Hand-over after the visit to a maker of portable water quality meters

They need an optical dissolved oxygen probe on a 3 m cable. Field staff use it in rivers, fish tanks and laboratory beakers. They want about 2,000 a year.

**Measuring**
- Oxygen 0 to 20 mg/L, within 0.2 mg/L after calibration in damp air, and water temperature for the correction.
- Water from 0 to 50 °C.
- It must read in a beaker holding 100 mm of water.

**What it connects to**
- The meter's socket is M12, A-coded, five contacts, to IEC 61076-2-101. It gives 5 V and at most 50 mA, and talks RS-485.
- Some tanks have dip tubes of 40 mm bore, and the probe must pass through them.
- The slot in the carrying case takes a body 220 mm long. The cable is coiled beside it.

**Handling**
- It must sink under its own weight, yet weigh no more than 210 g without the cable.
- People pull it up by the cable: allow 100 N.
- It gets jammed between stones and leaned on: allow 150 N sideways at the tip with the handle held. The sensing face must not touch the stones, or the bench when it is serviced.
- The sensing element ages. Users change it on site with wet hands and no tools, with no more than 1 N m on anything they turn.
- It should not roll about on a level bench.

**Environment**
- Fresh water, continuous immersion to 3 m (IP68 at that depth). Rinsed with clean water, never sterilised.

**Cost**
- They can live with a works cost of 90 euros, tooling included and spread over three years.

---

**Sinking without getting heavy**

Two of the demands pull against each other: the probe has to sink, and it may weigh only 210 g. A handle people can hold, about 29 mm thick and 90 mm long, displaces some 60 ml by itself. With everything ahead of and behind it I reach about 114 ml. So I need more than 114 g in the water, with the plug and cable not counted.

The tip needs a cage against stones anyway, and that is where I put the weight. A tube of 316 stainless, 28 mm outside, 1.5 mm wall and 88 mm long, with a grid in its mouth, has about 9.7 cm³ left after its holes, or 77 g. The body then weighs about 167 g and sinks with some 53 g to spare. The same cage in ABS weighs about 10 g; the body falls to about 100 g and floats. A steel handle on top of the steel cage also loses. A sleeve 29 mm across with a 1.5 mm wall is 93 g against about 25 g for a plastic grip, and takes the total from 190 g to about 260 g.

The cost aim points the same way. Three years give 6,000 sets, enough to share simple moulds, so every housing piece except the guard is moulded. The guard is turned from drawn tube, where little metal is cut away, and a perforated disc is laser-welded into its mouth.

**Where the water and the air go**

The guard has four upper ports of 13.5 mm, centred 76.5 mm from its mouth. Near the tip it has two rings of twelve 4 mm holes, 4.5 and 10 mm from the mouth, and the 1 mm disc in the mouth has nineteen more. Water enters by the small holes, and air leaves by the upper ports. The sensing face sits 10.7 mm behind the mouth.

With an open mouth and 13.5 mm ports at the tip, a small or pointed stone could touch the foil. Through a 4 mm hole only a point slimmer than 21° reaches 10.7 mm in. From the side the cap's opening begins 8.5 mm in, and the point must be slimmer than 26°. Holes of 2 mm would keep out more grit, but when the probe is lifted they can hold up 15 mm of water, which covers the foil; 4 mm holes hold about 7 mm.

I would like the temperature sensor at the tip, but there is no room. Between the window's seat and the root of the cap's thread the stem has under 2 mm of wall, and the sensor's shank is 3 mm. It goes through the stem's side at the upper ports, on a flat about 12 mm wide. The webs between ports are 5.4 mm wide at the bore, so wherever the thread stops, a port opens onto that flat. The price is depth: the water must cover the upper ports, which end 83 mm from the mouth. The beaker allows 100 mm.

**A sensing element that wet fingers can change**

A bought foil with an oxygen-sensitive dye is bonded to a clear acrylic disc, and the disc sits behind a lip in a black PVC cap. Blue light goes out through a window in the stem, and red glow comes back.

A push-on cap would be quickest to change. But the O-ring shuts in air over the last 1.5 mm of travel, and I estimate up to 0.9 bar when warm. On a 17.9 mm bore that is 23 N pushing the cap off, and a push fit sets no definite optical gap. So the cap screws on, M17 × 1, for 5.5 turns, until its rim meets a shoulder. That leaves 2.0 mm of air between disc and window. The trapped pressure presses the disc onto its lip. Five feet, 2.5 mm high, keep the foil off the bench.

The guard screws onto the same stem by M26 × 1. Its thread gets only 4.5 turns, because the upper ports end where it begins.

**One stem from tip to handle**

The stem is black PVC, 99 mm long, and carries window, optics, cap, guard and temperature sensor. It is moulded with stock on nose, boss and spigot, then turned there, so that threads and grooves are true and no parting line crosses a seal. Its rear spigot is bonded into the PC-ABS grip, with an O-ring behind the bond.

The sideways load decides this section. 150 N at the mouth, 92 mm from where the bond begins, is 13.8 N m. The spigot there is 22.4 mm outside and 17.2 mm inside, a section modulus of 720 mm³, so 19 MPa. I allow 29 in PVC. But the corner where the spigot leaves the boss is drawn sharp. It sees 18 MPa before any notch factor, and a factor above 1.6 would pass 29, so it needs a radius, and the collar's lip room for it. At the O-ring the grip carries the whole moment on 29 over 22.3 mm, at 10 MPa. Held only by its flared end, it sees up to 25.7 N m on 29 over 24.6 mm, or 22 MPa, under half of the roughly 50 at which PC-ABS yields.

A black ABS collar is trapped between stem and grip and gives the guard's rim its stop. A finger on it lies in a raised seat on the grip. It keeps the collar from turning with the guard, and the raised seat hinders rolling.

**Optics and boards**

A round 12 mm board faces the window, with the photodiode in the middle and a blue and a red LED 4 mm to either side. The red one gives a reference for the delay of the electronics. A black ABS carrier keeps the three apart and holds two bought filters.

One board across the bore can't hold amplifier, controller and RS-485 as well, so a second board, 104.5 mm long, runs lengthwise and is joined by a five-pin header. Its tail lies in slots at the stem's end. PVC moves against FR4 by about 88 mm × 5.5e-5 × 50 K = 0.2 mm, and the tail has 0.5 mm of room, so the solder joints aren't pulled. Silicone gel covers both boards.

**A cable that people pull on**

I choose a 5 mm screened cable. A screwed gland could be serviced, but tightening it twists seal and jacket. Here the rear cover pushes in straight and is bonded, and two O-rings seal on the jacket. Inside, a crimp ring on the jacket is potted in the cup of a retaining plate, which bears on the end of the cover's gland. The jacket ends 7 mm into the resin and the cores go on bare, so water can't creep along them. A rubber ring between grip and cover is squeezed from 3 to 2.5 mm, with about 235 N by estimate. With the cable's 100 N that puts 335 N on 690 mm² of bond, or 0.5 MPa.

**Order of assembly**

1. Bond the temperature sensor into the stem over its O-ring.
2. Solder the boards to the header, add carrier and filters, slide the unit in from behind, bond the carrier through the open tip, and solder the sensor's leads.
3. Bond the window; fit the collar and the body O-ring.
4. Thread the cable through the plate, crimp and pot it, and solder its cores.
5. Slide the grip along the cable. The O-ring enters dry, then spigot and neck are coated and pushed home. Pour the gel.
6. Fit the cable's O-rings, rear ring, plate and cover; wire the plug.
7. Measure the LED leak with a blank cap, fit the cap, calibrate, screw on the guard.

**Check against the brief**

- Oxygen within 0.2 mg/L: to be tested. LED pulses leak into the amplifier by stray capacitance, an estimated 1.7% of the weakest glow. Each probe's leak is measured with a blank cap before calibration, and its controller subtracts it.
- Water temperature: sensed at the upper ports; its error and lag are to be tested.
- 0 to 50 °C: the boards have room to move; the readings are to be tested.
- 100 mm of water: met, at 84 mm.
- Socket: the bought M12 plug fits, A-coded with five pins. The contacts' assignment and the RS-485 protocol must be asked of the buyer. Supply within 50 mA: 40 mA expected, to be tested.
- Cable 3 m: met.
- 40 mm tube: met. The finger's edges reach 17.4 mm from the axis, so the body turns within 34.8 mm.
- Length 220 mm: met, 198 mm.
- Sinks, under 210 g: met, 190 g with plug.
- 100 N on the cable: cover bond met, 0.5 MPa where I allow 2; the crimp's hold on the jacket is to be tested.
- 150 N sideways: the grip and the stem's plain section hold by the sums; the stem's corner must be rounded and worked out with its notch; the bond between stem and grip and the guard's short thread are to be tested.
- Sensing face clear of stones and bench: met on the bench, and among stones too big for a 4 mm hole, unless they have a point slimmer than 26°. The foil is 10.7 mm behind the guard's mouth and 3.7 mm above the feet. Finer grit can still drift in and touch the foil, but a 4 mm grain can't be pinned in the 9.7 mm between disc and foil. Whether such points and grit matter is still to be asked; if so, the guard needs finer holes that still drain. The small holes have 540 mm² open, where a bare mouth and four big ports would have 1,060, so slower water exchange and caught bubbles are to be tested.
- 1 N m by hand: expected 0.8 for the guard, 0.3 for the cap and 0.4 for the plug; to be tested.
- Rolling: to be tested. The seat should stop a slow roll within a turn, but a quick one can ride over it; if it does, the seat must be raised.
- 3 m immersion: to be tested. Squeeze is 17 to 22% at the nominal sizes, but falls to about 13% on a cable jacket of 4.8 mm.
- 90 euros: not costed; that is due before release, moulds included. Moulded housings, a guard from tube, and bought foil, filters and plug serve it.

Besides the stem's corner, three weak spots stay open. The guard's thread is short; if it fails, the upper ports must move towards the mouth to give it more turns. Epoxy meets the water in the collar's seams, and needs a long warm soak test. And with boards in gel and cable in resin, neither can be replaced: only cap, guard, cap O-ring and plug can be. The buyer has yet to be asked about that.

design.py (build123d, millimetres) builds the pieces and their assembly, and ends with product, the parts list, where each made piece names the folder of its shop programs. Its other words: bodies: what moves as one, the first standing still; joins: how the copies of a body hold; joints: a tree, each at 0 in the pose drawn; after: joints that move first; holds_by: the pair that keeps a setting, or hand, or load; stops: copies that meet at the end of a range; cables: drawn only; order: each copy with the way it comes from, and how far; show: about six seconds of the product at work; stands: false if it is held, hung or bolted down; comes_out: pulls right out; along: threaded on before the wire is fixed; hosted: borne by the machine named in part_of; part_of: the larger machine; in_place: wound, tied or threaded where it sits; yearly: how many are made in a year; spec: the ratings, loads, sizes and flows of such a product; harnesses: wires and cables with their ends, holds and runs, cut to length; fills: oil, gas, sand, potting or vacuum in a vessel, not drawn.

FILE: design.py
"""Optical dissolved oxygen probe. It lies along +y from the guard's mouth; round pieces are built along their own z, tip first."""
from math import cos, radians, sin, sqrt, tan

from build123d import *

CABLE_D, CABLE_L = 5, 3000
DRAFT = 0.6  # on collar, finger and the moulded bores
SLOPE = tan(radians(DRAFT))
PITCH = 1  # all threads have the ISO metric form
GLUE, LEAD = 0.1, 0.5  # epoxy bond line; plain chamfers
RAMP, RAMP_L = 0.75, 2  # the 20 degree lead-in of a bore that goes over an O-ring

# Guard, from tube 28 x 1.5, with a perforated disc welded into its mouth
GUARD_D, GUARD_BORE, GUARD_L, GUARD_EDGE = 28, 25, 88, 0.4
PORT_D, PORT_AT, PORTS = 13.5, 76.5, 4
GRID_T, GRID_HOLE, GRID_RINGS = 1, 4, ((5, 6), (10, 12))  # radius and number of the holes round the disc's middle one
SIDE_AT, SIDE_HOLES = (4.5, 10), 12  # rings of the same holes in the tube, in front of the foil and beside it
PORT_TURN = 180 / PORTS
GUARD_THREAD, GUARD_THREAD_L = 26, 5  # M26 x 1, 6H on 6g, as far as the ports

# Collar, with the finger that lies in the grip's seat
COLLAR_D, COLLAR_L = 30, 11
COLLAR_BORE, LIP_BORE, LIP_T = 26.3, 22.8, 2
FINGER_L, FINGER_W, FINGER_TOP, FINGER_ROUND = 34.5, 9.2, 16.8, 2
FINGER_UNDER, ROOT_L, FINGER_PLAY = 14.4, 2.5, 0.15

# Grip; z = 0 is its shoulder behind the collar
GRIP_Y = GUARD_L + COLLAR_L
GRIP_D, GRIP_L, REAR_D, FLARE_L = 29, 90, 32, 18
SEAT_L, SEAT_W, SEAT_TOP, SEAT_LEAN, SEAT_BLEND = 36, 11.2, 16.4, 10, 1.5
RIB_H, RIB_W, RIB_PITCH = 0.25, 1.2, 4
RIB_GROUPS = ((6.5, [12] * 7), (69.5, [14, 15, 16, 20, 27]))  # first rib's place, each rib's chord
NECK_D, NECK_L = 26, 8.7
ROOM_D, ROOM_END_D, SOCKET_END = 22.4, 25, 19

# Rear ring and cover; the cover is pushed straight onto a shoulder in the grip and bonded
RING_D, RING_GAP, COVER_L, COVER_END_D, COVER_ROUND = 31.6, 2.5, 6.5, 31, 2
COVER_Y = GRIP_Y + GRIP_L + RING_GAP
RING_BORE, RING_T = 27, 3  # before it is stretched on the cover and squeezed 17%
COVER_SPIGOT_D, COVER_LAP, COVER_WALL, COVER_BORE, CABLE_HOLE = 27.4, 8, 2.5, 24, 5.3

# Cable entry: two O-rings on the jacket, squeezed 20%
CABLE_RING, CABLE_CORD, CABLE_GROOVE = 4.5, 2, 2.6
GLAND_D, GLAND_BORE, GLAND_L = 12.5, 8.2, 2 * CABLE_GROOVE + RAMP_L
GLAND_Y = COVER_Y + COVER_L - COVER_WALL - GLAND_L
CABLE_RINGS_AT = [GLAND_Y + RAMP_L + k * CABLE_GROOVE for k in (0.5, 1.5)]

# Cable anchorage; the retaining plate passes through the grip, and z = 0 is its rear face
PLATE_D, PLATE_T, SKIRT_L, CUP_D, CUP_BORE, CUP_L = 16, 2, 5, 14, 10.6, 14
CRIMP_AF, CRIMP_BORE, CRIMP_L = 6, 4.7, 5  # closed on the jacket and the folded-back screen
JACKET_IN, CORES_D = 7, 2.8  # the jacket ends this far into the resin, and the cores go on bare and tinned
FLOOR_Y = GLAND_Y - PLATE_T

# Sensing cap
CAP_Y, CAP_D = 9.5, 21
FEET, FOOT_H, FOOT_W, FOOT_T, FOOT_ANGLE = 5, 2.5, 2.6, 1.6, 185
CAP_L, CAP_RIM_D, CAP_APERTURE, CAP_LIP = 20, 21.6, 11, 1.2  # the disc lies behind the lip
CAP_THREAD, CAP_THREAD_END, CAP_BORE = 17, 10.5, 17.8  # M17 x 1
CAP_RIBS, CAP_RIB_W, CAP_RIB_L, CAP_RIB_D = 10, 1.2, 9, 22.6
DISC_D, DISC_SEAT, SUBSTRATE_T, FOIL_T = 14, 14.3, 1.5, 0.3
DISC_END = CAP_LIP + FOIL_T + SUBSTRATE_T

# Stem; z = 0 is its tip
STEM_Y, STEM_L, NOSE_THREAD_L, LAND_AT, LAND_D = 14.5, 99, 6.5, 8, 17.6  # the thread runs out, with no relief to catch an O-ring
STEM_D, STEM_ROOT_D, BOSS_L, SPIGOT_D = 21, 22.4, 4.5, 22.5
NOSE_L, BOSS_END = CAP_Y + CAP_L - STEM_Y, GUARD_L - STEM_Y
CORD, GROOVE_W, STRETCH = 1.5, 2, 0.5  # O-rings, squeezed about 20%, on grooves this much over their bores
CAP_RING, CAP_SEAL_AT = 15, NOSE_L - 2.7  # it seals in the cap's last turn and a half
BODY_RING, BODY_SEAL_AT = 19.5, 91  # it enters the grip dry, ahead of the bond
WINDOW_D, WINDOW_T, APERTURE, STOP_T = 12, 1.5, 10.4, 1
NOSE_BORE, STEM_BORE, BORE_AT, SLOT_L = 12.3, 16, 19.5, 5

# Temperature sensor, on a flat that is open to the upper ports wherever the guard stops
SENSOR_Y = PORT_AT
FLAT_R, FLAT_FROM, FLAT_TO = 9.2, 21, 66
SENSOR_D, SENSOR_L, SENSOR_HEAD_D, SENSOR_HEAD_H = 3, 2.5, 6, 1.4  # its head stays below the stem's round
SENSOR_CORD, SENSOR_GLAND_D, SENSOR_GLAND_L = 1, 4.6, 1.25  # an O-ring under the head, squeezed 20%

# Optics and boards
OPTICS_D, CARRIER_T, BOARD_T = 12, 3, 1
DIODE_BORE, FILTER_D, FILTER_T = 3.4, 4, 1
LED_AT, LED_WELL, BLUE_FILTER_D, BLUE_STOP, WELL_L = 4, (3.4, 2), 2.5, 1.8, 1.3
PEG_D, PEG_HOLE, PEGS_AT = 1.2, 1.5, [(-3.8, -2), (-3.8, 2)]
OPTICS_Y = STEM_Y + WINDOW_T + STOP_T + CARRIER_T
BOARD_Y, BOARD_GAP = OPTICS_Y + BOARD_T + 0.5, 0.5
TONGUE_W, TONGUE_L, BOARD_W, TAIL_W, TAIL_L = 11, 16, 15, 21, 17
TAIL_AT = STEM_Y + STEM_L - SLOT_L + BOARD_GAP - BOARD_Y
PINS, PIN_PITCH, PIN_W, PIN_HOLE, PIN_AT, PIN_RISE, PIN_TAIL = 5, 1.27, 0.4, 0.65, 2.5, 3.7, 0.8
HEADER_W, HEADER_H = 2.1, 1
WIRE_PADS_AT, WIRE_PITCH = (TAIL_AT + 7, TAIL_AT + 13.5), 3.7  # for the thermistor and for the cable

# Plug: M12 x 1, A-coded, IEC 61076-2-101
PLUG_THREAD, PLUG_REACH, PLUG_NUT_D, PLUG_NUT_L = 12, 8.5, 20, 14
PLUG_D, PLUG_L, PLUG_GLAND_L, PLUG_CUP_D, PLUG_CUP_BORE = 19, 55, 10, 10, 8.4
PLUG_PIN_D, PLUG_PIN_CIRCLE, PLUG_KEY_W, PLUG_KEY_H, PLUG_BEAD_AT = 1, 5, 1.4, 1, 11.5

COIL_AT, COIL_R, COIL_DEGREES, LEAD_BEND = (-175, 350), 56, 2610, 110  # the rest of the cable
PLUG_AT = (COIL_AT[0] - COIL_R, 190, PLUG_NUT_D / 2)

AXIS_Z = REAR_D / 2 + 0.1
FRONT, REAR, ABOVE, BELOW = (0, -1, 0), (0, 1, 0), (0, 0, 1), (0, 0, -1)
SENSOR_WAY = Vector(BELOW).rotate(Axis.Y, PORT_TURN)
BASE = (Align.CENTER, Align.CENTER, Align.MIN)


def turned(*outline):
    """The solid that an outline of (diameter, z) sweeps about z; a third number rounds that corner."""
    with BuildPart() as part:
        with BuildSketch(Plane.XZ) as section:
            Polygon(*[(d / 2, z) for d, z, *_ in outline], align=None)
            for d, z, radius in (corner for corner in outline if len(corner) == 3):
                fillet(section.vertices().sort_by_distance((d / 2, z))[0], radius)
        revolve(axis=Axis.Z)
    return part.part


def drafted(d, length):
    """What a size has grown to after that length of draft on both sides."""
    return d + 2 * SLOPE * length


def spigot_d(y):
    """The stem's spigot tapers with the draft of the grip's socket."""
    return drafted(SPIGOT_D, GUARD_L - y)


def cover_spigot_d(y):
    return drafted(COVER_SPIGOT_D, y - COVER_Y)


def make_guard():
    with BuildPart() as guard:
        Cylinder(GUARD_D / 2, GUARD_L, align=BASE)
        with Locations((0, 0, GUARD_L)):
            Hole(GUARD_BORE / 2, GUARD_L - GRID_T)  # what stays in the mouth is the welded disc
            Hole(GUARD_THREAD / 2, GUARD_THREAD_L)
        chamfer(guard.faces().sort_by(Axis.Z)[0].edges(), GUARD_EDGE)
        chamfer(guard.faces().sort_by(Axis.Z)[-1].outer_wire().edges(), GUARD_EDGE / 2)
        with BuildSketch():
            Circle(GRID_HOLE / 2)
            for r, count in GRID_RINGS:
                with PolarLocations(r, count):
                    Circle(GRID_HOLE / 2)
        extrude(amount=2 * GRID_T, mode=Mode.SUBTRACT)
        for d, count, rings in ((PORT_D, PORTS, [PORT_AT]), (GRID_HOLE, SIDE_HOLES, SIDE_AT)):
            for k in range(count // 2):
                with BuildSketch(Plane.XZ.rotated((0, 0, k * 360 / count))):
                    with Locations(*[(0, z) for z in rings]):
                        Circle(d / 2)
                extrude(amount=GUARD_D, both=True, mode=Mode.SUBTRACT)
    return guard.part


def finger_plan(play=0):
    """The finger's outline in the plane XZ, from its root at z = 0 to its round tip."""
    half, tip = FINGER_W / 2 + play, drafted(FINGER_W, -FINGER_L) / 2 + play
    end = FINGER_L + 2 * play - tip
    with BuildSketch() as plan:
        with BuildLine():
            Polyline((-tip, end), (-half, 0), (half, 0), (tip, end))
            ThreePointArc((tip, end), (0, end + tip), (-tip, end))
        make_face()
    return Plane.XZ * plan.sketch


def finger_blade():
    thin = SLOPE * FINGER_L
    with BuildPart() as finger:
        with BuildSketch(Plane.YZ) as side:
            Polygon((-FINGER_TOP, 0), (-LIP_BORE / 2, 0), (-LIP_BORE / 2, ROOT_L), (-FINGER_UNDER, ROOT_L),
                    (-FINGER_UNDER - thin, FINGER_L), (thin - FINGER_TOP, FINGER_L), align=None)
            fillet(side.vertices().sort_by(Axis.X)[0], FINGER_ROUND)
        extrude(amount=FINGER_W, both=True)
        extrude(finger_plan(), amount=FINGER_TOP + 1, dir=(0, -1, 0), mode=Mode.INTERSECT)
    return finger.part


def make_collar():
    with BuildPart() as collar:
        Cone(drafted(COLLAR_D, -COLLAR_L) / 2, COLLAR_D / 2, COLLAR_L, align=BASE)
        fillet(collar.edges().sort_by(Axis.Z)[0], 0.5)
        with Locations((0, 0, COLLAR_L)):
            add(finger_blade())
        deep = COLLAR_L + ROOT_L
        add(turned((0, 0), (LIP_BORE, 0), (LIP_BORE, LIP_T), (COLLAR_BORE, LIP_T, 0.4), (drafted(COLLAR_BORE, deep), deep), (0, deep)), mode=Mode.SUBTRACT)
    return collar.part


def grip_radius(z):
    t = max(0, 1 - (GRIP_L - z) / FLARE_L)
    return (GRIP_D + (REAR_D - GRIP_D) * t * t * (3 - 2 * t)) / 2


def grip_rib(z, chord):
    """A thin disc, set off the axis so that it stands RIB_H proud on +x and fades out at the ends of its chord."""
    skin = grip_radius(z)
    rise = skin + RIB_H - sqrt(skin**2 - chord**2 / 4)
    d = chord**2 / (4 * rise) + rise
    lean = grip_radius(z + RIB_W / 6) - grip_radius(z - RIB_W / 6)
    foot = d - 4 * RIB_H
    flank = RIB_W * 5 / 6
    return Pos(skin + RIB_H - d / 2, 0, z) * turned((0, -flank), (foot - 5 * lean, -flank), (d - lean, -RIB_W / 6), (d + lean, RIB_W / 6), (foot + 5 * lean, flank), (0, flank))


def finger_channel():
    """The room that the finger and its root take in the seat."""
    with BuildPart() as channel:
        extrude(Pos(0, FINGER_PLAY - FINGER_UNDER) * finger_plan(FINGER_PLAY), amount=REAR_D, dir=(0, -1, 0))
        with Locations((0, -FINGER_UNDER, 0)):
            Box(FINGER_W + 2 * FINGER_PLAY, 2 * ROOT_L, ROOT_L + 2 * FINGER_PLAY, align=BASE)
        Cylinder(NECK_D / 2, FINGER_L, align=BASE, mode=Mode.SUBTRACT)
    return channel.part


def make_grip():
    shoulder = GRIP_L - COVER_LAP
    mouth, throat = (spigot_d(GRIP_Y + z) + 2 * GLUE for z in (RAMP_L - NECK_L, SOCKET_END))
    seat, rim = (cover_spigot_d(GRIP_Y + z) + 2 * GLUE for z in (shoulder, GRIP_L))
    with BuildPart() as grip:
        with BuildSketch(Plane.XZ):
            with BuildLine():
                flare = [(d / 2, GRIP_L - FLARE_L * k / 3) for k, d in enumerate((REAR_D, REAR_D, GRIP_D, GRIP_D))]
                Bezier(*flare)
                Polyline(flare[-1], (GRIP_D / 2, -NECK_L), (0, -NECK_L), (0, GRIP_L), flare[0])
            make_face()
        revolve(axis=Axis.Z)
        with BuildSketch(Plane.XZ.offset(SEAT_TOP)):
            SlotOverall(2 * SEAT_L, SEAT_W, rotation=90)
            split(bisect_by=Plane.XZ.offset(NECK_L / 2), keep=Keep.BOTTOM)
        extrude(amount=-6, taper=-SEAT_LEAN)
        fillet([e for e in grip.edges(Select.NEW) if e.center().Z > 0], SEAT_BLEND)
        add(turned((NECK_D, 0), (2 * REAR_D, 0), (2 * REAR_D, -NECK_L), (NECK_D, -NECK_L)), mode=Mode.SUBTRACT)
        fillet(grip.edges().filter_by_position(Axis.Z, -0.01, 0.01).sort_by(Axis.Y)[0], SEAT_BLEND)
        add(finger_channel(), mode=Mode.SUBTRACT)
        for first, chords in RIB_GROUPS:
            for k, chord in enumerate(chords):
                with PolarLocations(0, 2):  # the same ribs underneath
                    add(grip_rib(first + k * RIB_PITCH, chord))
        add(turned((0, -NECK_L), (mouth + 2 * RAMP, -NECK_L), (mouth, RAMP_L - NECK_L), (throat, SOCKET_END), (ROOM_D, SOCKET_END),
                   (ROOM_END_D, shoulder), (seat, shoulder), (rim, GRIP_L), (0, GRIP_L)), mode=Mode.SUBTRACT)
    return grip.part


def make_rear_ring():
    with BuildPart() as ring:
        Cylinder(RING_D / 2, RING_T)
        chamfer(ring.edges().filter_by(GeomType.CIRCLE), 0.25)
        Hole(RING_BORE / 2)
    return ring.part


def make_rear_cover():
    spigot, ceiling, mouth = RING_GAP + COVER_LAP, COVER_L - COVER_WALL, GLAND_Y - COVER_Y
    tip, throat = cover_spigot_d(COVER_Y - spigot + LEAD), drafted(GLAND_BORE, GLAND_L - RAMP_L)
    with BuildPart() as cover:
        Cone(REAR_D / 2, COVER_END_D / 2, COVER_L, align=BASE)
        fillet(cover.edges().sort_by(Axis.Z)[-1], COVER_ROUND)
        add(turned((0, 0), (COVER_SPIGOT_D, 0), (tip, LEAD - spigot), (tip - LEAD, -spigot), (0, -spigot)))
        add(turned((0, -spigot), (drafted(COVER_BORE, spigot + ceiling), -spigot), (COVER_BORE, ceiling, 1), (drafted(GLAND_D, GLAND_L), ceiling, 1),
                   (GLAND_D, mouth), (throat + 2 * RAMP, mouth), (throat, mouth + RAMP_L), (GLAND_BORE, ceiling), (0, ceiling)), mode=Mode.SUBTRACT)
        with Locations((0, 0, COVER_L)):
            CounterSinkHole(CABLE_HOLE / 2, CABLE_HOLE / 2 + LEAD, counter_sink_angle=90)
    return cover.part


def make_retaining_plate():
    """A potting cup in front; behind, a nose that holds the O-rings in and a skirt that is bonded round the cover's gland."""
    nose, skirt = GLAND_BORE - 2 * GLUE, GLAND_D + 2 * GLUE
    with BuildPart() as plate:
        add(turned((0, -PLATE_T - CUP_L), (drafted(CUP_D, -CUP_L), -PLATE_T - CUP_L), (CUP_D, -PLATE_T), (PLATE_D, -PLATE_T),
                   (drafted(PLATE_D, -PLATE_T - SKIRT_L), SKIRT_L), (drafted(skirt, SKIRT_L), SKIRT_L), (skirt, 0), (nose, 0), (nose, RAMP_L),
                   (drafted(CABLE_HOLE, PLATE_T + RAMP_L), RAMP_L), (CABLE_HOLE, -PLATE_T), (0, -PLATE_T)))
        add(Pos(0, 0, -PLATE_T) * cup_room(), mode=Mode.SUBTRACT)
    return plate.part


def cup_room():
    return turned((0, 0), (drafted(CUP_BORE, -CUP_L), 0, 0.8), (CUP_BORE, -CUP_L), (0, -CUP_L))


def make_crimp_ring():
    with BuildPart() as ring:
        with BuildSketch():
            RegularPolygon(CRIMP_AF / 2, 6, major_radius=False)
            Circle(CRIMP_BORE / 2, mode=Mode.SUBTRACT)
        extrude(amount=-CRIMP_L)
    return ring.part


def make_potting():
    with BuildPart() as potting:
        add(cup_room())
        Hole(CABLE_D / 2, JACKET_IN)  # the jacket's own room
        Hole(CORES_D / 2)  # the five cores' own room
        add(make_crimp_ring(), mode=Mode.SUBTRACT)
    return potting.part


def stem_bore():
    """The room in the stem, as moulded."""
    stop, step = WINDOW_T + STOP_T, BORE_AT - 3
    nose, end = drafted(NOSE_BORE, step - stop), FLAT_TO + 1
    inner = drafted(nose, end - step) / 2 + GLUE
    with BuildPart() as bore:
        add(turned((0, -1), (APERTURE - 0.2, -1), (APERTURE, stop), (NOSE_BORE, stop), (nose, step, 2),
                   (STEM_BORE, BORE_AT, 2), (drafted(STEM_BORE, STEM_L - BORE_AT), STEM_L), (0, STEM_L)))
        with BuildSketch(Plane.XZ):  # the wall stays even under the flat
            Polygon((nose / 2 + GLUE, step), (STEM_D, step), (STEM_D, end + STEM_D - inner), (inner, end), align=None)
        extrude(amount=STEM_D, both=True, mode=Mode.SUBTRACT)
        with BuildSketch(Plane.XY.offset(STEM_L - SLOT_L)):  # slots in which the main board's tail is free to slide
            Rectangle(BOARD_T + 2 * GLUE, GUARD_THREAD, rotation=-PORT_TURN)
        extrude(amount=SLOT_L, taper=-DRAFT)
    return bore.part


def sensor_seat():
    """The flat on the stem's +x side and the temperature sensor's hole, with the way out of them."""
    ramp, shank, gland = STEM_ROOT_D / 2 - FLAT_R, SENSOR_D + 2 * GLUE, -SENSOR_GLAND_L
    with BuildPart() as seat:
        with BuildSketch(Plane.XZ):
            Polygon((FLAT_R, FLAT_FROM), (FLAT_R + ramp, FLAT_FROM - ramp), (2 * REAR_D, FLAT_FROM - ramp),
                    (2 * REAR_D, FLAT_TO + ramp), (FLAT_R + ramp, FLAT_TO + ramp), (FLAT_R, FLAT_TO), align=None)
        extrude(amount=STEM_D / 2, both=True)
        with Locations(Location((FLAT_R, 0, SENSOR_Y - STEM_Y), (0, 90, 0))):
            add(turned((0, -SENSOR_L - LEAD), (shank, -SENSOR_L - LEAD), (shank, gland), (SENSOR_GLAND_D, gland),
                       (SENSOR_GLAND_D, -0.3), (SENSOR_GLAND_D + LEAD, 0), (0, 0)))
    return seat.part


def make_stem():
    boss_at, tail = BOSS_END - BOSS_L, spigot_d(STEM_Y + STEM_L - LEAD)
    with BuildPart() as stem:
        add(turned((0, 0), (CAP_THREAD - 2 * LEAD, 0), (CAP_THREAD, LEAD), (CAP_THREAD, LAND_AT), (LAND_D, LAND_AT + 2 * LEAD), (LAND_D, NOSE_L), (STEM_D, NOSE_L),
                   (STEM_ROOT_D, boss_at), (GUARD_THREAD - 2 * LEAD, boss_at), (GUARD_THREAD, boss_at + LEAD), (GUARD_THREAD, BOSS_END),
                   (SPIGOT_D, BOSS_END), (tail, STEM_L - LEAD), (tail - 2 * LEAD, STEM_L), (0, STEM_L)))
        for ring, z in ((CAP_RING, CAP_SEAL_AT), (BODY_RING, BODY_SEAL_AT)):
            with BuildSketch(Plane.XZ), Locations(((ring + STRETCH) / 2 + CORD, z)):
                Rectangle(2 * CORD, GROOVE_W)
            revolve(axis=Axis.Z, mode=Mode.SUBTRACT)
        Cylinder(WINDOW_D / 2 + GLUE, WINDOW_T, align=BASE, mode=Mode.SUBTRACT)
        add([stem_bore(), sensor_seat()], mode=Mode.SUBTRACT)
    return stem.part


def make_cap():
    mouth = drafted(CAP_BORE, CAP_L - RAMP_L - CAP_THREAD_END - LEAD)
    with BuildPart() as cap:
        Cone(CAP_D / 2, CAP_RIM_D / 2, CAP_L, align=BASE)
        with BuildSketch(Plane.XY.offset(CAP_L)), PolarLocations(CAP_RIB_D / 2 - 1, CAP_RIBS):
            SlotOverall(2, CAP_RIB_W)
        extrude(amount=-CAP_RIB_L, taper=DRAFT)
        with BuildSketch(), PolarLocations((CAP_D - FOOT_T) / 2 - 0.2, FEET, start_angle=180 + FOOT_ANGLE):
            RectangleRounded(FOOT_T, FOOT_W, 0.5)
        extrude(amount=-FOOT_H, taper=2)
        add(turned((0, 0), (CAP_APERTURE + CAP_LIP, 0), (CAP_APERTURE, CAP_LIP / 2), (CAP_APERTURE, CAP_LIP),  # bevelled to shed bubbles
                   (DISC_SEAT, CAP_LIP), (DISC_SEAT, DISC_END), (CAP_THREAD, DISC_END, 0.5), (CAP_THREAD, CAP_THREAD_END), (CAP_BORE, CAP_THREAD_END + LEAD),
                   (mouth, CAP_L - RAMP_L), (mouth + 2 * RAMP, CAP_L), (0, CAP_L)), mode=Mode.SUBTRACT)
    return cap.part


def disc(d, thickness):
    with BuildPart() as plain:
        Cylinder(d / 2, thickness, align=BASE)
    return plain.part


def make_sensing_foil():
    return disc(DISC_D, FOIL_T)


def make_red_filter():
    return disc(FILTER_D, FILTER_T)


def make_blue_filter():
    return disc(BLUE_FILTER_D, FILTER_T)


def make_substrate():
    return disc(DISC_D, SUBSTRATE_T)


def make_window():
    return disc(WINDOW_D, WINDOW_T)


def make_optical_carrier():
    with BuildPart() as carrier:
        Cylinder(OPTICS_D / 2, CARRIER_T, align=BASE)
        with Locations((0, 0, CARRIER_T)):
            CounterBoreHole(DIODE_BORE / 2, FILTER_D / 2 + GLUE, FILTER_T)
        with Locations((0, -LED_AT, CARRIER_T)):
            CounterBoreHole(BLUE_STOP / 2, BLUE_FILTER_D / 2 + GLUE, FILTER_T)
        with Locations((0, LED_AT, CARRIER_T)):
            Hole(BLUE_STOP / 2)
        with BuildSketch():
            with GridLocations(0, 2 * LED_AT, 1, 2):
                SlotOverall(*LED_WELL)
            with Locations((PIN_RISE + 1.3, 0)):  # clears the header's solder joints; the rim in front of it is whole, and keeps the gel out
                RectangleRounded(4, PINS * PIN_PITCH + 0.4, 0.5)
        extrude(amount=WELL_L, mode=Mode.SUBTRACT)
        with BuildSketch(), Locations(*PEGS_AT):
            Circle(PEG_D / 2)
        extrude(amount=-BOARD_T)
    return carrier.part


def make_optics_board():
    with BuildPart() as board:
        with BuildSketch():
            Circle(OPTICS_D / 2)
            with Locations(*PEGS_AT):
                Circle(PEG_HOLE / 2, mode=Mode.SUBTRACT)
            with Locations((PIN_RISE, 0)), GridLocations(0, PIN_PITCH, 1, PINS):
                Circle(PIN_HOLE / 2, mode=Mode.SUBTRACT)
        extrude(amount=BOARD_T)
    return board.part


def make_main_board():
    with BuildPart() as board:
        with BuildSketch() as outline:
            for start, width in ((0, TONGUE_W), (TONGUE_L, BOARD_W), (TAIL_AT, TAIL_W)):
                with Locations((start, 0)):
                    Rectangle(TAIL_AT + TAIL_L - start, width, align=(Align.MIN, Align.CENTER))
            fillet(outline.vertices(), 0.8)
            with Locations((PIN_AT, 0)), GridLocations(0, PIN_PITCH, 1, PINS):
                Circle(PIN_HOLE / 2, mode=Mode.SUBTRACT)
        extrude(amount=BOARD_T)
    return board.part


def make_header_pins():
    rise, reach = PIN_RISE - BOARD_T / 2, BOARD_Y + PIN_AT - OPTICS_Y + PIN_TAIL
    with BuildPart() as pins:
        with BuildLine(Plane.XZ) as path:
            FilletPolyline((0, -BOARD_T - PIN_TAIL), (0, rise), (-reach, rise), radius=0.8)
        with BuildSketch(Plane.XY.offset(-BOARD_T - PIN_TAIL)):
            Rectangle(PIN_W, PIN_W)
        pin = sweep(path=path.line, mode=Mode.PRIVATE)
        with GridLocations(0, PIN_PITCH, 1, PINS):
            add(pin)
    return pins.part


def make_header_bar():
    with BuildPart() as bar:
        Box(HEADER_W, PINS * PIN_PITCH, HEADER_H, align=BASE)
        add(make_header_pins(), mode=Mode.SUBTRACT)
    return bar.part


def make_temperature_sensor():
    with BuildPart() as sensor:
        Cylinder(SENSOR_HEAD_D / 2, SENSOR_HEAD_H, align=BASE)
        fillet(sensor.edges().sort_by(Axis.Z)[-1], 1.2)
        with BuildSketch():
            Circle(SENSOR_D / 2)
        extrude(amount=-SENSOR_L)
    return sensor.part


def make_o_ring(bore, cord):
    with BuildPart() as ring:
        Torus((bore + cord) / 2, cord / 2)
    return ring.part


def make_plug_pins():
    with BuildPart() as pins:
        with BuildSketch(Plane.XY.offset(1.5)):
            Circle(PLUG_PIN_D / 2)
            with PolarLocations(PLUG_PIN_CIRCLE / 2, 4, start_angle=45):
                Circle(PLUG_PIN_D / 2)
        extrude(amount=PLUG_NUT_L - 1.5)
    return pins.part


def make_plug_body():
    gland_at = PLUG_L - PLUG_GLAND_L
    with BuildPart() as body:
        add(turned((PLUG_CUP_BORE, 0.4), (PLUG_CUP_D, 0.4), (PLUG_CUP_D, PLUG_NUT_L + 0.1), (PLUG_D, PLUG_NUT_L + 0.1),
                   (PLUG_D, gland_at), (0, gland_at), (0, PLUG_REACH + 0.5), (PLUG_CUP_BORE, PLUG_REACH + 0.5)))
        with Locations((0, 0, PLUG_BEAD_AT)):  # the bead that keeps the nut on
            Cylinder(PLUG_THREAD / 2, 1.5)
        with BuildSketch(Plane.XY.offset(0.4)), Locations((0, PLUG_CUP_BORE / 2 - PLUG_KEY_H)):  # coding key
            RectangleRounded(PLUG_KEY_W, 1.6 * PLUG_KEY_H, 0.6, align=(Align.CENTER, Align.MIN))
        extrude(amount=PLUG_REACH + 0.5)
        with BuildSketch(Plane.XY.offset(gland_at)):
            Circle(PLUG_D / 2 - 0.8)
            with PolarLocations(PLUG_D / 2 - 0.8, 12):
                Circle(0.7, mode=Mode.SUBTRACT)
            Circle(CABLE_D / 2, mode=Mode.SUBTRACT)  # the gland, closed on the cable
        extrude(amount=PLUG_GLAND_L)
        add(make_plug_pins(), mode=Mode.SUBTRACT)
    return body.part


def make_plug_nut():
    with BuildPart() as nut:
        Cylinder(PLUG_THREAD / 2, PLUG_NUT_L, align=BASE)
        with BuildSketch(Plane.XY.offset(PLUG_REACH)):
            Circle(PLUG_NUT_D / 2)
            with PolarLocations(PLUG_NUT_D / 2, 24):
                Rectangle(0.7, 0.7, mode=Mode.SUBTRACT)
        extrude(amount=PLUG_NUT_L - PLUG_REACH)
        Hole(PLUG_CUP_D / 2 + 0.1)
        with Locations((0, 0, PLUG_BEAD_AT)):
            Cylinder(PLUG_THREAD / 2 + 0.1, 1.7, mode=Mode.SUBTRACT)
    return nut.part


def at(y):
    return Location(Plane((0, y, AXIS_Z), x_dir=BELOW, z_dir=REAR))


def facing_tip(y):
    return Location(Plane((0, y, AXIS_Z), x_dir=ABOVE, z_dir=FRONT))


def lying(y, lift):
    return Location(Plane((0, y, AXIS_Z + lift), x_dir=REAR, z_dir=ABOVE))


def thread(male, d, start, end):
    return {"male": male, "d": d, "pitch": PITCH, "from": [0, 0, start], "to": [0, 0, end]}


THREADS = {
    "Guard": [thread(False, GUARD_THREAD, GUARD_L, GUARD_L - GUARD_THREAD_L)],
    "Stem": [thread(True, CAP_THREAD, 0, NOSE_THREAD_L), thread(True, GUARD_THREAD, BOSS_END - BOSS_L, BOSS_END)],
    "Cap": [thread(False, CAP_THREAD, CAP_THREAD_END, DISC_END)],
}


def cable_way():
    """From the cover straight back, round to the left, and into a coil that lies on the bench."""
    x, y = COIL_AT
    floor = CABLE_D / 2
    lead = [(LEAD_BEND * (cos(radians(a)) - 1), y + COIL_R + LEAD_BEND * (sin(radians(a)) - 1), AXIS_Z + (floor - AXIS_Z) * sin(radians(a)) ** 2) for a in range(0, 91, 6)]
    coil = [(x - COIL_R * sin(radians(a)), y + COIL_R * cos(radians(a)), floor + (CABLE_D + 0.2) * a / 360) for a in range(0, COIL_DEGREES + 1, 15)]
    return [*lead, *coil, (PLUG_AT[0], PLUG_AT[1] + PLUG_L + 20, PLUG_AT[2])]


def slack_loop():
    """The cores lie in a loop in the grip, so that the retaining plate reaches the cover before that is pushed home."""
    start = BOARD_Y + WIRE_PADS_AT[1] + 10
    return [(6 * sin(radians(a)), start + a / 14, AXIS_Z + 6 * cos(radians(a))) for a in range(0, 361, 90)]


def toward_sensor(r):
    return tuple(Vector(0, SENSOR_Y, AXIS_Z) + r * SENSOR_WAY)


if __name__ == "__main__":
    header = lying(BOARD_Y + PIN_AT, BOARD_T / 2)
    sensor = Location(Plane(toward_sensor(FLAT_R), x_dir=REAR, z_dir=SENSOR_WAY))
    filters = facing_tip(OPTICS_Y - CARRIER_T + FILTER_T)
    plug = Location(PLUG_AT, (-90, 0, 0))
    assembly = Compound(children=[
        at(GRIP_Y) * make_grip(),  # Grip-1
        at(STEM_Y) * Rot(0, 0, PORT_TURN) * make_stem(),  # Stem-1
        at(0) * Rot(0, 0, PORT_TURN) * make_guard(),  # Guard-1
        at(GUARD_L) * make_collar(),  # Collar-1
        at(COVER_Y - RING_GAP / 2) * make_rear_ring(),  # Rear ring-1
        at(COVER_Y) * make_rear_cover(),  # Rear cover-1
        *[at(y) * make_o_ring(CABLE_RING, CABLE_CORD) for y in CABLE_RINGS_AT],  # Cable O-ring
        at(GLAND_Y) * make_retaining_plate(),  # Retaining plate-1
        at(FLOOR_Y) * make_crimp_ring(),  # Crimp ring-1
        at(FLOOR_Y) * make_potting(),  # Potting-1
        at(CAP_Y) * make_cap(),  # Cap-1
        at(CAP_Y + CAP_LIP) * make_sensing_foil(),  # Sensing foil-1
        at(CAP_Y + CAP_LIP + FOIL_T) * make_substrate(),  # Substrate-1
        at(STEM_Y) * make_window(),  # Window-1
        at(STEM_Y + CAP_SEAL_AT) * make_o_ring(CAP_RING, CORD),  # Cap O-ring-1
        at(STEM_Y + BODY_SEAL_AT) * make_o_ring(BODY_RING, CORD),  # Body O-ring-1
        facing_tip(OPTICS_Y) * make_optical_carrier(),  # Optical carrier-1
        filters * make_red_filter(),  # Red filter-1
        filters * Pos(0, -LED_AT) * make_blue_filter(),  # Blue filter-1
        facing_tip(OPTICS_Y + BOARD_T) * make_optics_board(),  # Optics board-1
        lying(BOARD_Y, -BOARD_T / 2) * make_main_board(),  # Main board-1
        header * make_header_bar(),  # Header bar-1
        header * make_header_pins(),  # Header pins-1
        sensor * make_temperature_sensor(),  # Temperature sensor-1
        sensor * Pos(0, 0, SENSOR_CORD / 2 - SENSOR_GLAND_L) * make_o_ring(SENSOR_D, SENSOR_CORD),  # Sensor O-ring-1
        plug * make_plug_body(),  # Plug body-1
        plug * make_plug_nut(),  # Plug nut-1
        plug * make_plug_pins(),  # Plug pins-1
    ])


def made(name, material, finish):
    return {name: {"folder": name.lower().replace(" ", "_"), "material": material, "finish": finish, "threads": THREADS.get(name, [])}}


def step(copies, way, travel):
    return {"put": [c if c[0] == "@" or c[-1].isdigit() else c + "-1" for c in copies.split(", ")], "from": way, "travel": travel}


HEADER = "pin header 1x5, 1.27 mm pitch, bent above the bar, 3.2 high, 4.8 out"
PLUG = "circular cable plug M12 A, 5 pins, straight, 60 V, 4 A"
CORES = [("+5V", 1, 1, "brown", 0.04), ("GND", 2, 3, "blue", 0.04), ("B", 3, 2, "white", 0.01), ("A", 4, 4, "black", 0.01),  # net, pad, plug pin, colour, amps
         ("GND", 5, 5, "grey", 0)]  # the grey one is the screen's drain wire, sleeved at its ends
GUARD_TURNS, CAP_TURNS = 360 * BOSS_L / PITCH, 360 * (CAP_Y + CAP_THREAD_END - STEM_Y) / PITCH
GUARD_OFF, CAP_OFF = 360 * 120 / PITCH, 360 * 28 / PITCH  # they leave their threads after those turns; the rest of the way is a straight pull
STRIP_Y = FLOOR_Y - JACKET_IN

product = {
    "name": "Optical dissolved oxygen probe",
    "yearly": 2000,
    "stands": False,
    "part_of": "portable water quality meter",
    "pieces": {
        **made("Guard", "stainless steel 316", "polished stainless steel"),
        **made("Collar", "ABS", "black plastic"),
        **made("Grip", "PC-ABS", "white plastic"),
        **made("Rear ring", "rubber EPDM", "black rubber"),
        **made("Rear cover", "PC-ABS", "white plastic"),
        **made("Retaining plate", "ABS", "black plastic"),
        **made("Potting", "cast epoxy", "#b8862d plastic"),
        **made("Stem", "PVC", "black plastic"),
        **made("Cap", "PVC", "black plastic"),
        **made("Substrate", "acrylic", "clear"),
        **made("Window", "borosilicate glass 3.3", "clear"),
        **made("Optical carrier", "ABS", "black plastic"),
        **made("Optics board", "FR4", "black plastic"),
        **made("Main board", "FR4", "green plastic"),
        "Sensing foil": {"bought": "oxygen sensor membrane 14 x 0.3, platinum porphyrin on PET under black silicone", "material": "PET", "finish": "black plastic", "grams": 0.06},
        "Red filter": {"bought": "long-pass filter 610 nm, 4 x 1", "material": "glass", "finish": "#a01010 plastic", "grams": 0.03},
        "Blue filter": {"bought": "blue glass band filter 470 nm, 2.5 x 1", "material": "glass", "finish": "#1030a0 plastic", "grams": 0.01},
        "Temperature sensor": {"bought": "NTC thermistor 10k in a 316 button sheath, head 6, shank 3, with leads", "material": "stainless steel 316", "finish": "stainless steel", "grams": 0.3},
        "Crimp ring": {"bought": "crimp sleeve for 5 mm screened cable, 5 long", "material": "copper, tinned", "finish": "nickel", "grams": 0.6},
        "Cap O-ring": {"bought": f"ORING {CAP_RING}x{CORD}", "material": "rubber NBR"},
        "Body O-ring": {"bought": f"ORING {BODY_RING}x{CORD}", "material": "rubber EPDM"},
        "Sensor O-ring": {"bought": f"ORING {SENSOR_D}x{SENSOR_CORD}", "material": "rubber EPDM"},
        "Cable O-ring": {"bought": f"ORING {CABLE_RING}x{CABLE_CORD}", "material": "rubber EPDM"},
        "Header bar": {"bought": HEADER, "material": "pa6", "finish": "black plastic", "grams": 0.03},
        "Header pins": {"bought": HEADER, "material": "brass, gold flash", "finish": "gold", "grams": 0.06},
        "Plug body": {"bought": PLUG, "material": "pa66", "finish": "black plastic", "grams": 8.9},
        "Plug nut": {"bought": PLUG, "material": "brass, nickel plated", "finish": "nickel", "grams": 13.5, "hosted": True, "threads": [thread(True, PLUG_THREAD, 0, PLUG_REACH)]},
        "Plug pins": {"bought": PLUG, "material": "brass, gold plated", "finish": "gold", "grams": 0.5},
    },
    "bodies": {"probe": ["Grip-1"], "guard": ["Guard-1"], "cap": ["Cap-1", "Substrate-1", "Sensing foil-1"], "nut": ["Plug nut-1"]},
    "joins": [
        ["Stem-1", "Grip-1", "glue"], ["Collar-1", "Grip-1", "glue"], ["Rear cover-1", "Grip-1", "glue"],
        ["Window-1", "Stem-1", "glue"], ["Temperature sensor-1", "Stem-1", "glue"], ["Optical carrier-1", "Stem-1", "glue"],
        ["Substrate-1", "Cap-1", "glue"], ["Sensing foil-1", "Substrate-1", "glue"],
        ["Red filter-1", "Optical carrier-1", "glue"], ["Blue filter-1", "Optical carrier-1", "glue"], ["Optical carrier-1", "Optics board-1", "glue"],
        ["Header pins-1", "Optics board-1", "solder"], ["Header pins-1", "Main board-1", "solder"],
        ["Potting-1", "Retaining plate-1", "glue"], ["Potting-1", "Crimp ring-1", "glue"], ["Retaining plate-1", "Rear cover-1", "glue"],
        ["Plug pins-1", "Plug body-1", "press"],  # as the plug is sold
    ],
    "fills": [{"in": "Stem-1", "of": "silicone gel potting", "litres": 0.023}],  # from the optical carrier to beyond the cable's pads
    "joints": [
        {"name": "guard", "type": "screw", "on": "probe", "moves": "guard", "at": [0, GUARD_L, AXIS_Z], "axis": FRONT, "pitch": PITCH, "range": [0, GUARD_OFF], "comes_out": True},
        {"name": "cap", "type": "screw", "on": "probe", "moves": "cap", "at": [0, STEM_Y, AXIS_Z], "axis": FRONT, "pitch": PITCH, "range": [0, CAP_OFF], "comes_out": True,
         "after": {"guard": GUARD_OFF}, "holds_by": ["Cap O-ring-1", "Cap-1"]},
        {"name": "nut", "type": "hinge", "on": "probe", "moves": "nut", "at": PLUG_AT, "axis": REAR},  # it turns on the plug, which hangs free on the cable
    ],
    "stops": [{"joint": "guard", "at": 0, "between": ["Guard-1", "Collar-1"]}, {"joint": "cap", "at": 0, "between": ["Cap-1", "Stem-1"]}],
    "order": [
        {"put": ["Stem-1"]},
        step("Sensor O-ring", tuple(SENSOR_WAY), 8),
        step("Temperature sensor", tuple(SENSOR_WAY), 8),
        {"group": "electronics", "steps": [
            {"put": ["Main board-1"]},
            step("Header bar, Header pins", ABOVE, 5),
            step("Optics board", FRONT, 4),
            step("Optical carrier", FRONT, 8),
            step("Red filter, Blue filter", FRONT, 11)]},
        step("@electronics", REAR, 105),  # the carrier is bonded through the open tip
        step("Window", FRONT, 10),
        step("Collar", REAR, 140),
        step("Body O-ring", REAR, 40),
        {"group": "anchor", "steps": [{"put": ["Retaining plate-1"]}, step("Crimp ring", FRONT, 20), {"put": ["Potting-1"], "in_place": "poured"}]},
        step("@anchor", REAR, 30),
        step("Grip", REAR, 185),  # this and the next four slide along the soldered cable, which has no plug yet; the gel is poured into the open grip
        step("Cable O-ring-1", REAR, 20),
        step("Cable O-ring-2", REAR, 20),
        step("Rear ring", REAR, 20),
        step("Rear cover", REAR, 30),
        step("Plug body, Plug nut, Plug pins", ABOVE, 30),
        step("Cap O-ring", FRONT, 30),
        {"group": "disc", "steps": [{"put": ["Substrate-1"]}, step("Sensing foil", FRONT, 5)]},
        {"group": "cap", "steps": [{"put": ["Cap-1"]}, step("@disc", REAR, 25)]},
        step("@cap", FRONT, 45),
        step("Guard", FRONT, 150),
    ],
    "harnesses": [
        {"name": "Thermistor leads", "after": "@electronics",
         "ends": {"sensor": {"on": "Temperature sensor-1", "by": "lead", "at": toward_sensor(FLAT_R - SENSOR_L), "out": tuple(-SENSOR_WAY), "row": tuple(SENSOR_WAY.cross(Vector(REAR))), "pitch": 1},
                  "board": {"board": "Main board-1", "ref": "J3", "out": BELOW}},
         "runs": [["sensor", 46, [0, SENSOR_Y + 15, AXIS_Z - 4.5], "board"]],
         "wires": [["NTC", "sensor.1", "board.1", "AWG32 PTFE white", 0.001], ["GND", "sensor.2", "board.2", "AWG32 PTFE black", 0.001]]},
        {"name": "Probe cable", "after": "Crimp ring-1",
         "ends": {"board": {"board": "Main board-1", "ref": "J1", "after": "@anchor"},
                  "jacket": {"by": "strip", "at": [0, STRIP_Y, AXIS_Z], "along": REAR},
                  "plug": {"on": "Plug pins-1", "drawn": "Plug body-1", "by": "M12 5", "at": [PLUG_AT[0], PLUG_AT[1] + PLUG_L, PLUG_AT[2]], "out": REAR, "after": "Plug body-1"}},
         "holds": {"potting": {"by": "Potting-1", "at": [0, FLOOR_Y - CUP_L + 2, AXIS_Z], "along": REAR, "after": "Potting-1"},
                   "crimp": {"by": "Crimp ring-1", "at": [0, FLOOR_Y - CRIMP_L / 2, AXIS_Z], "along": REAR},
                   "inner seal": {"by": "Cable O-ring-1", "at": [0, CABLE_RINGS_AT[0], AXIS_Z], "along": REAR, "after": "Cable O-ring-1"},
                   "outer seal": {"by": "Cable O-ring-2", "at": [0, CABLE_RINGS_AT[1], AXIS_Z], "along": REAR, "after": "Cable O-ring-2"}},
         "runs": [["board", 75, *slack_loop(), "potting", 5, "jacket"], ["jacket", 4.5, "crimp", 7.8, "inner seal", CABLE_GROOVE, "outer seal"],
                  {"via": ["outer seal", CABLE_L, *cable_way(), "plug"], "dressed": True}],
         "wires": [[net, f"board.{pad}", f"jacket.{pin}", f"0.14 mm2 {colour}", amps] for net, pad, pin, colour, amps in CORES],
         "cables": [{"kind": "4x0.14 screened PUR cable with drain wire", "d": CABLE_D, "from": "jacket", "to": "plug",
                     "cores": [[net, str(pin), str(pin), colour, amps] for net, _, pin, colour, amps in CORES]}]},
    ],
    "show": [
        {"move": {"guard": GUARD_TURNS}, "seconds": 1},
        {"move": {"guard": GUARD_OFF}, "seconds": 0.8},
        {"move": {"cap": CAP_TURNS}, "seconds": 0.8},
        {"move": {"cap": CAP_OFF}, "seconds": 0.5},
        {"light": True, "seconds": 1.2},
        {"move": {"cap": 0}, "seconds": 0.8},
        {"move": {"guard": 0}, "seconds": 1},
    ],
    "spec": {
        "grams": 190, "volts": 5, "watts": 0.2, "ip": 68, "range_c": [0, 50], "bar": 0.3,
        "mates": [["Plug nut-1", "M12x1"]],
        "wetted": ["Guard-1", "Cap-1", "Sensing foil-1", "Stem-1", "Temperature sensor-1", "Sensor O-ring-1", "Cap O-ring-1", "Collar-1", "Grip-1", "Rear ring-1", "Rear cover-1", "Cable O-ring-2"],
        # the cable's jacket is wetted too, and the epoxy's edge in the collar's seams
        "meets": ["water"],
        "loads": [{"on": "Crimp ring-1", "newtons": 100, "way": REAR, "at": [0, FLOOR_Y, AXIS_Z]}, {"joint": "guard", "newton_metres": 0.8}, {"joint": "cap", "newton_metres": 0.3},
                  {"in": "Cap-1", "bar": 0.9}],  # the air that the O-ring shuts in, at 50 C; it presses the disc onto the lip
        "acts": [
            {"act": "plug nut tighten", "joint": "nut", "from": 0, "to": 1440, "grip": "Plug nut-1", "at": [PLUG_AT[0], PLUG_AT[1] + (PLUG_REACH + PLUG_NUT_L) / 2, PLUG_NUT_D], "hold": "Plug body-1",
             "by": ["the thread and seal of the meter's socket"], "curve": [[0, 10], [1260, 30], [1440, 400]], "source": "worked"},
            {"act": "guard unscrew", "joint": "guard", "from": 0, "to": GUARD_TURNS, "grip": "Guard-1", "at": [0, GUARD_L / 2, AXIS_Z + GUARD_D / 2], "hold": "Grip-1",
             "by": [["Guard-1", "Collar-1"], ["Guard-1", "Stem-1"]], "curve": [[0, 450], [20, 15], [GUARD_TURNS, 5]], "source": "worked"},
            {"act": "screw cap open", "joint": "cap", "from": 0, "to": CAP_TURNS, "grip": "Cap-1", "at": [0, CAP_Y + CAP_L - CAP_RIB_L / 2, AXIS_Z + CAP_RIB_D / 2], "hold": "Grip-1",
             "by": [["Cap-1", "Cap O-ring-1"], ["Cap-1", "Stem-1"], "back pressure"], "curve": [[0, 200], [20, 130], [180, 110], [540, 5], [CAP_TURNS, 3]], "source": "worked"},
            {"act": "screw cap close", "joint": "cap", "from": CAP_TURNS, "to": 0, "grip": "Cap-1", "at": [0, CAP_Y + CAP_L - CAP_RIB_L / 2, AXIS_Z + CAP_RIB_D / 2], "hold": "Grip-1",
             "by": [["Cap-1", "Cap O-ring-1"], ["Cap-1", "Stem-1"], "back pressure"], "curve": [[CAP_TURNS, 3], [540, 5], [180, 120], [20, 140], [0, 300]], "source": "worked"},
            {"act": "guard screw on", "joint": "guard", "from": GUARD_TURNS, "to": 0, "grip": "Guard-1", "at": [0, GUARD_L / 2, AXIS_Z + GUARD_D / 2], "hold": "Grip-1",
             "by": [["Guard-1", "Collar-1"], ["Guard-1", "Stem-1"]], "curve": [[GUARD_TURNS, 5], [20, 15], [0, 800]], "source": "worked"},
            {"act": "lift", "mate": "bench", "grip": "Grip-1", "at": [0, GRIP_Y + GRIP_L / 2, AXIS_Z + GRIP_D / 2], "by": ["weight"], "curve": [[0, 0], [2, 1.6], [100, 1.6]], "source": "worked"},
        ],
    },
}
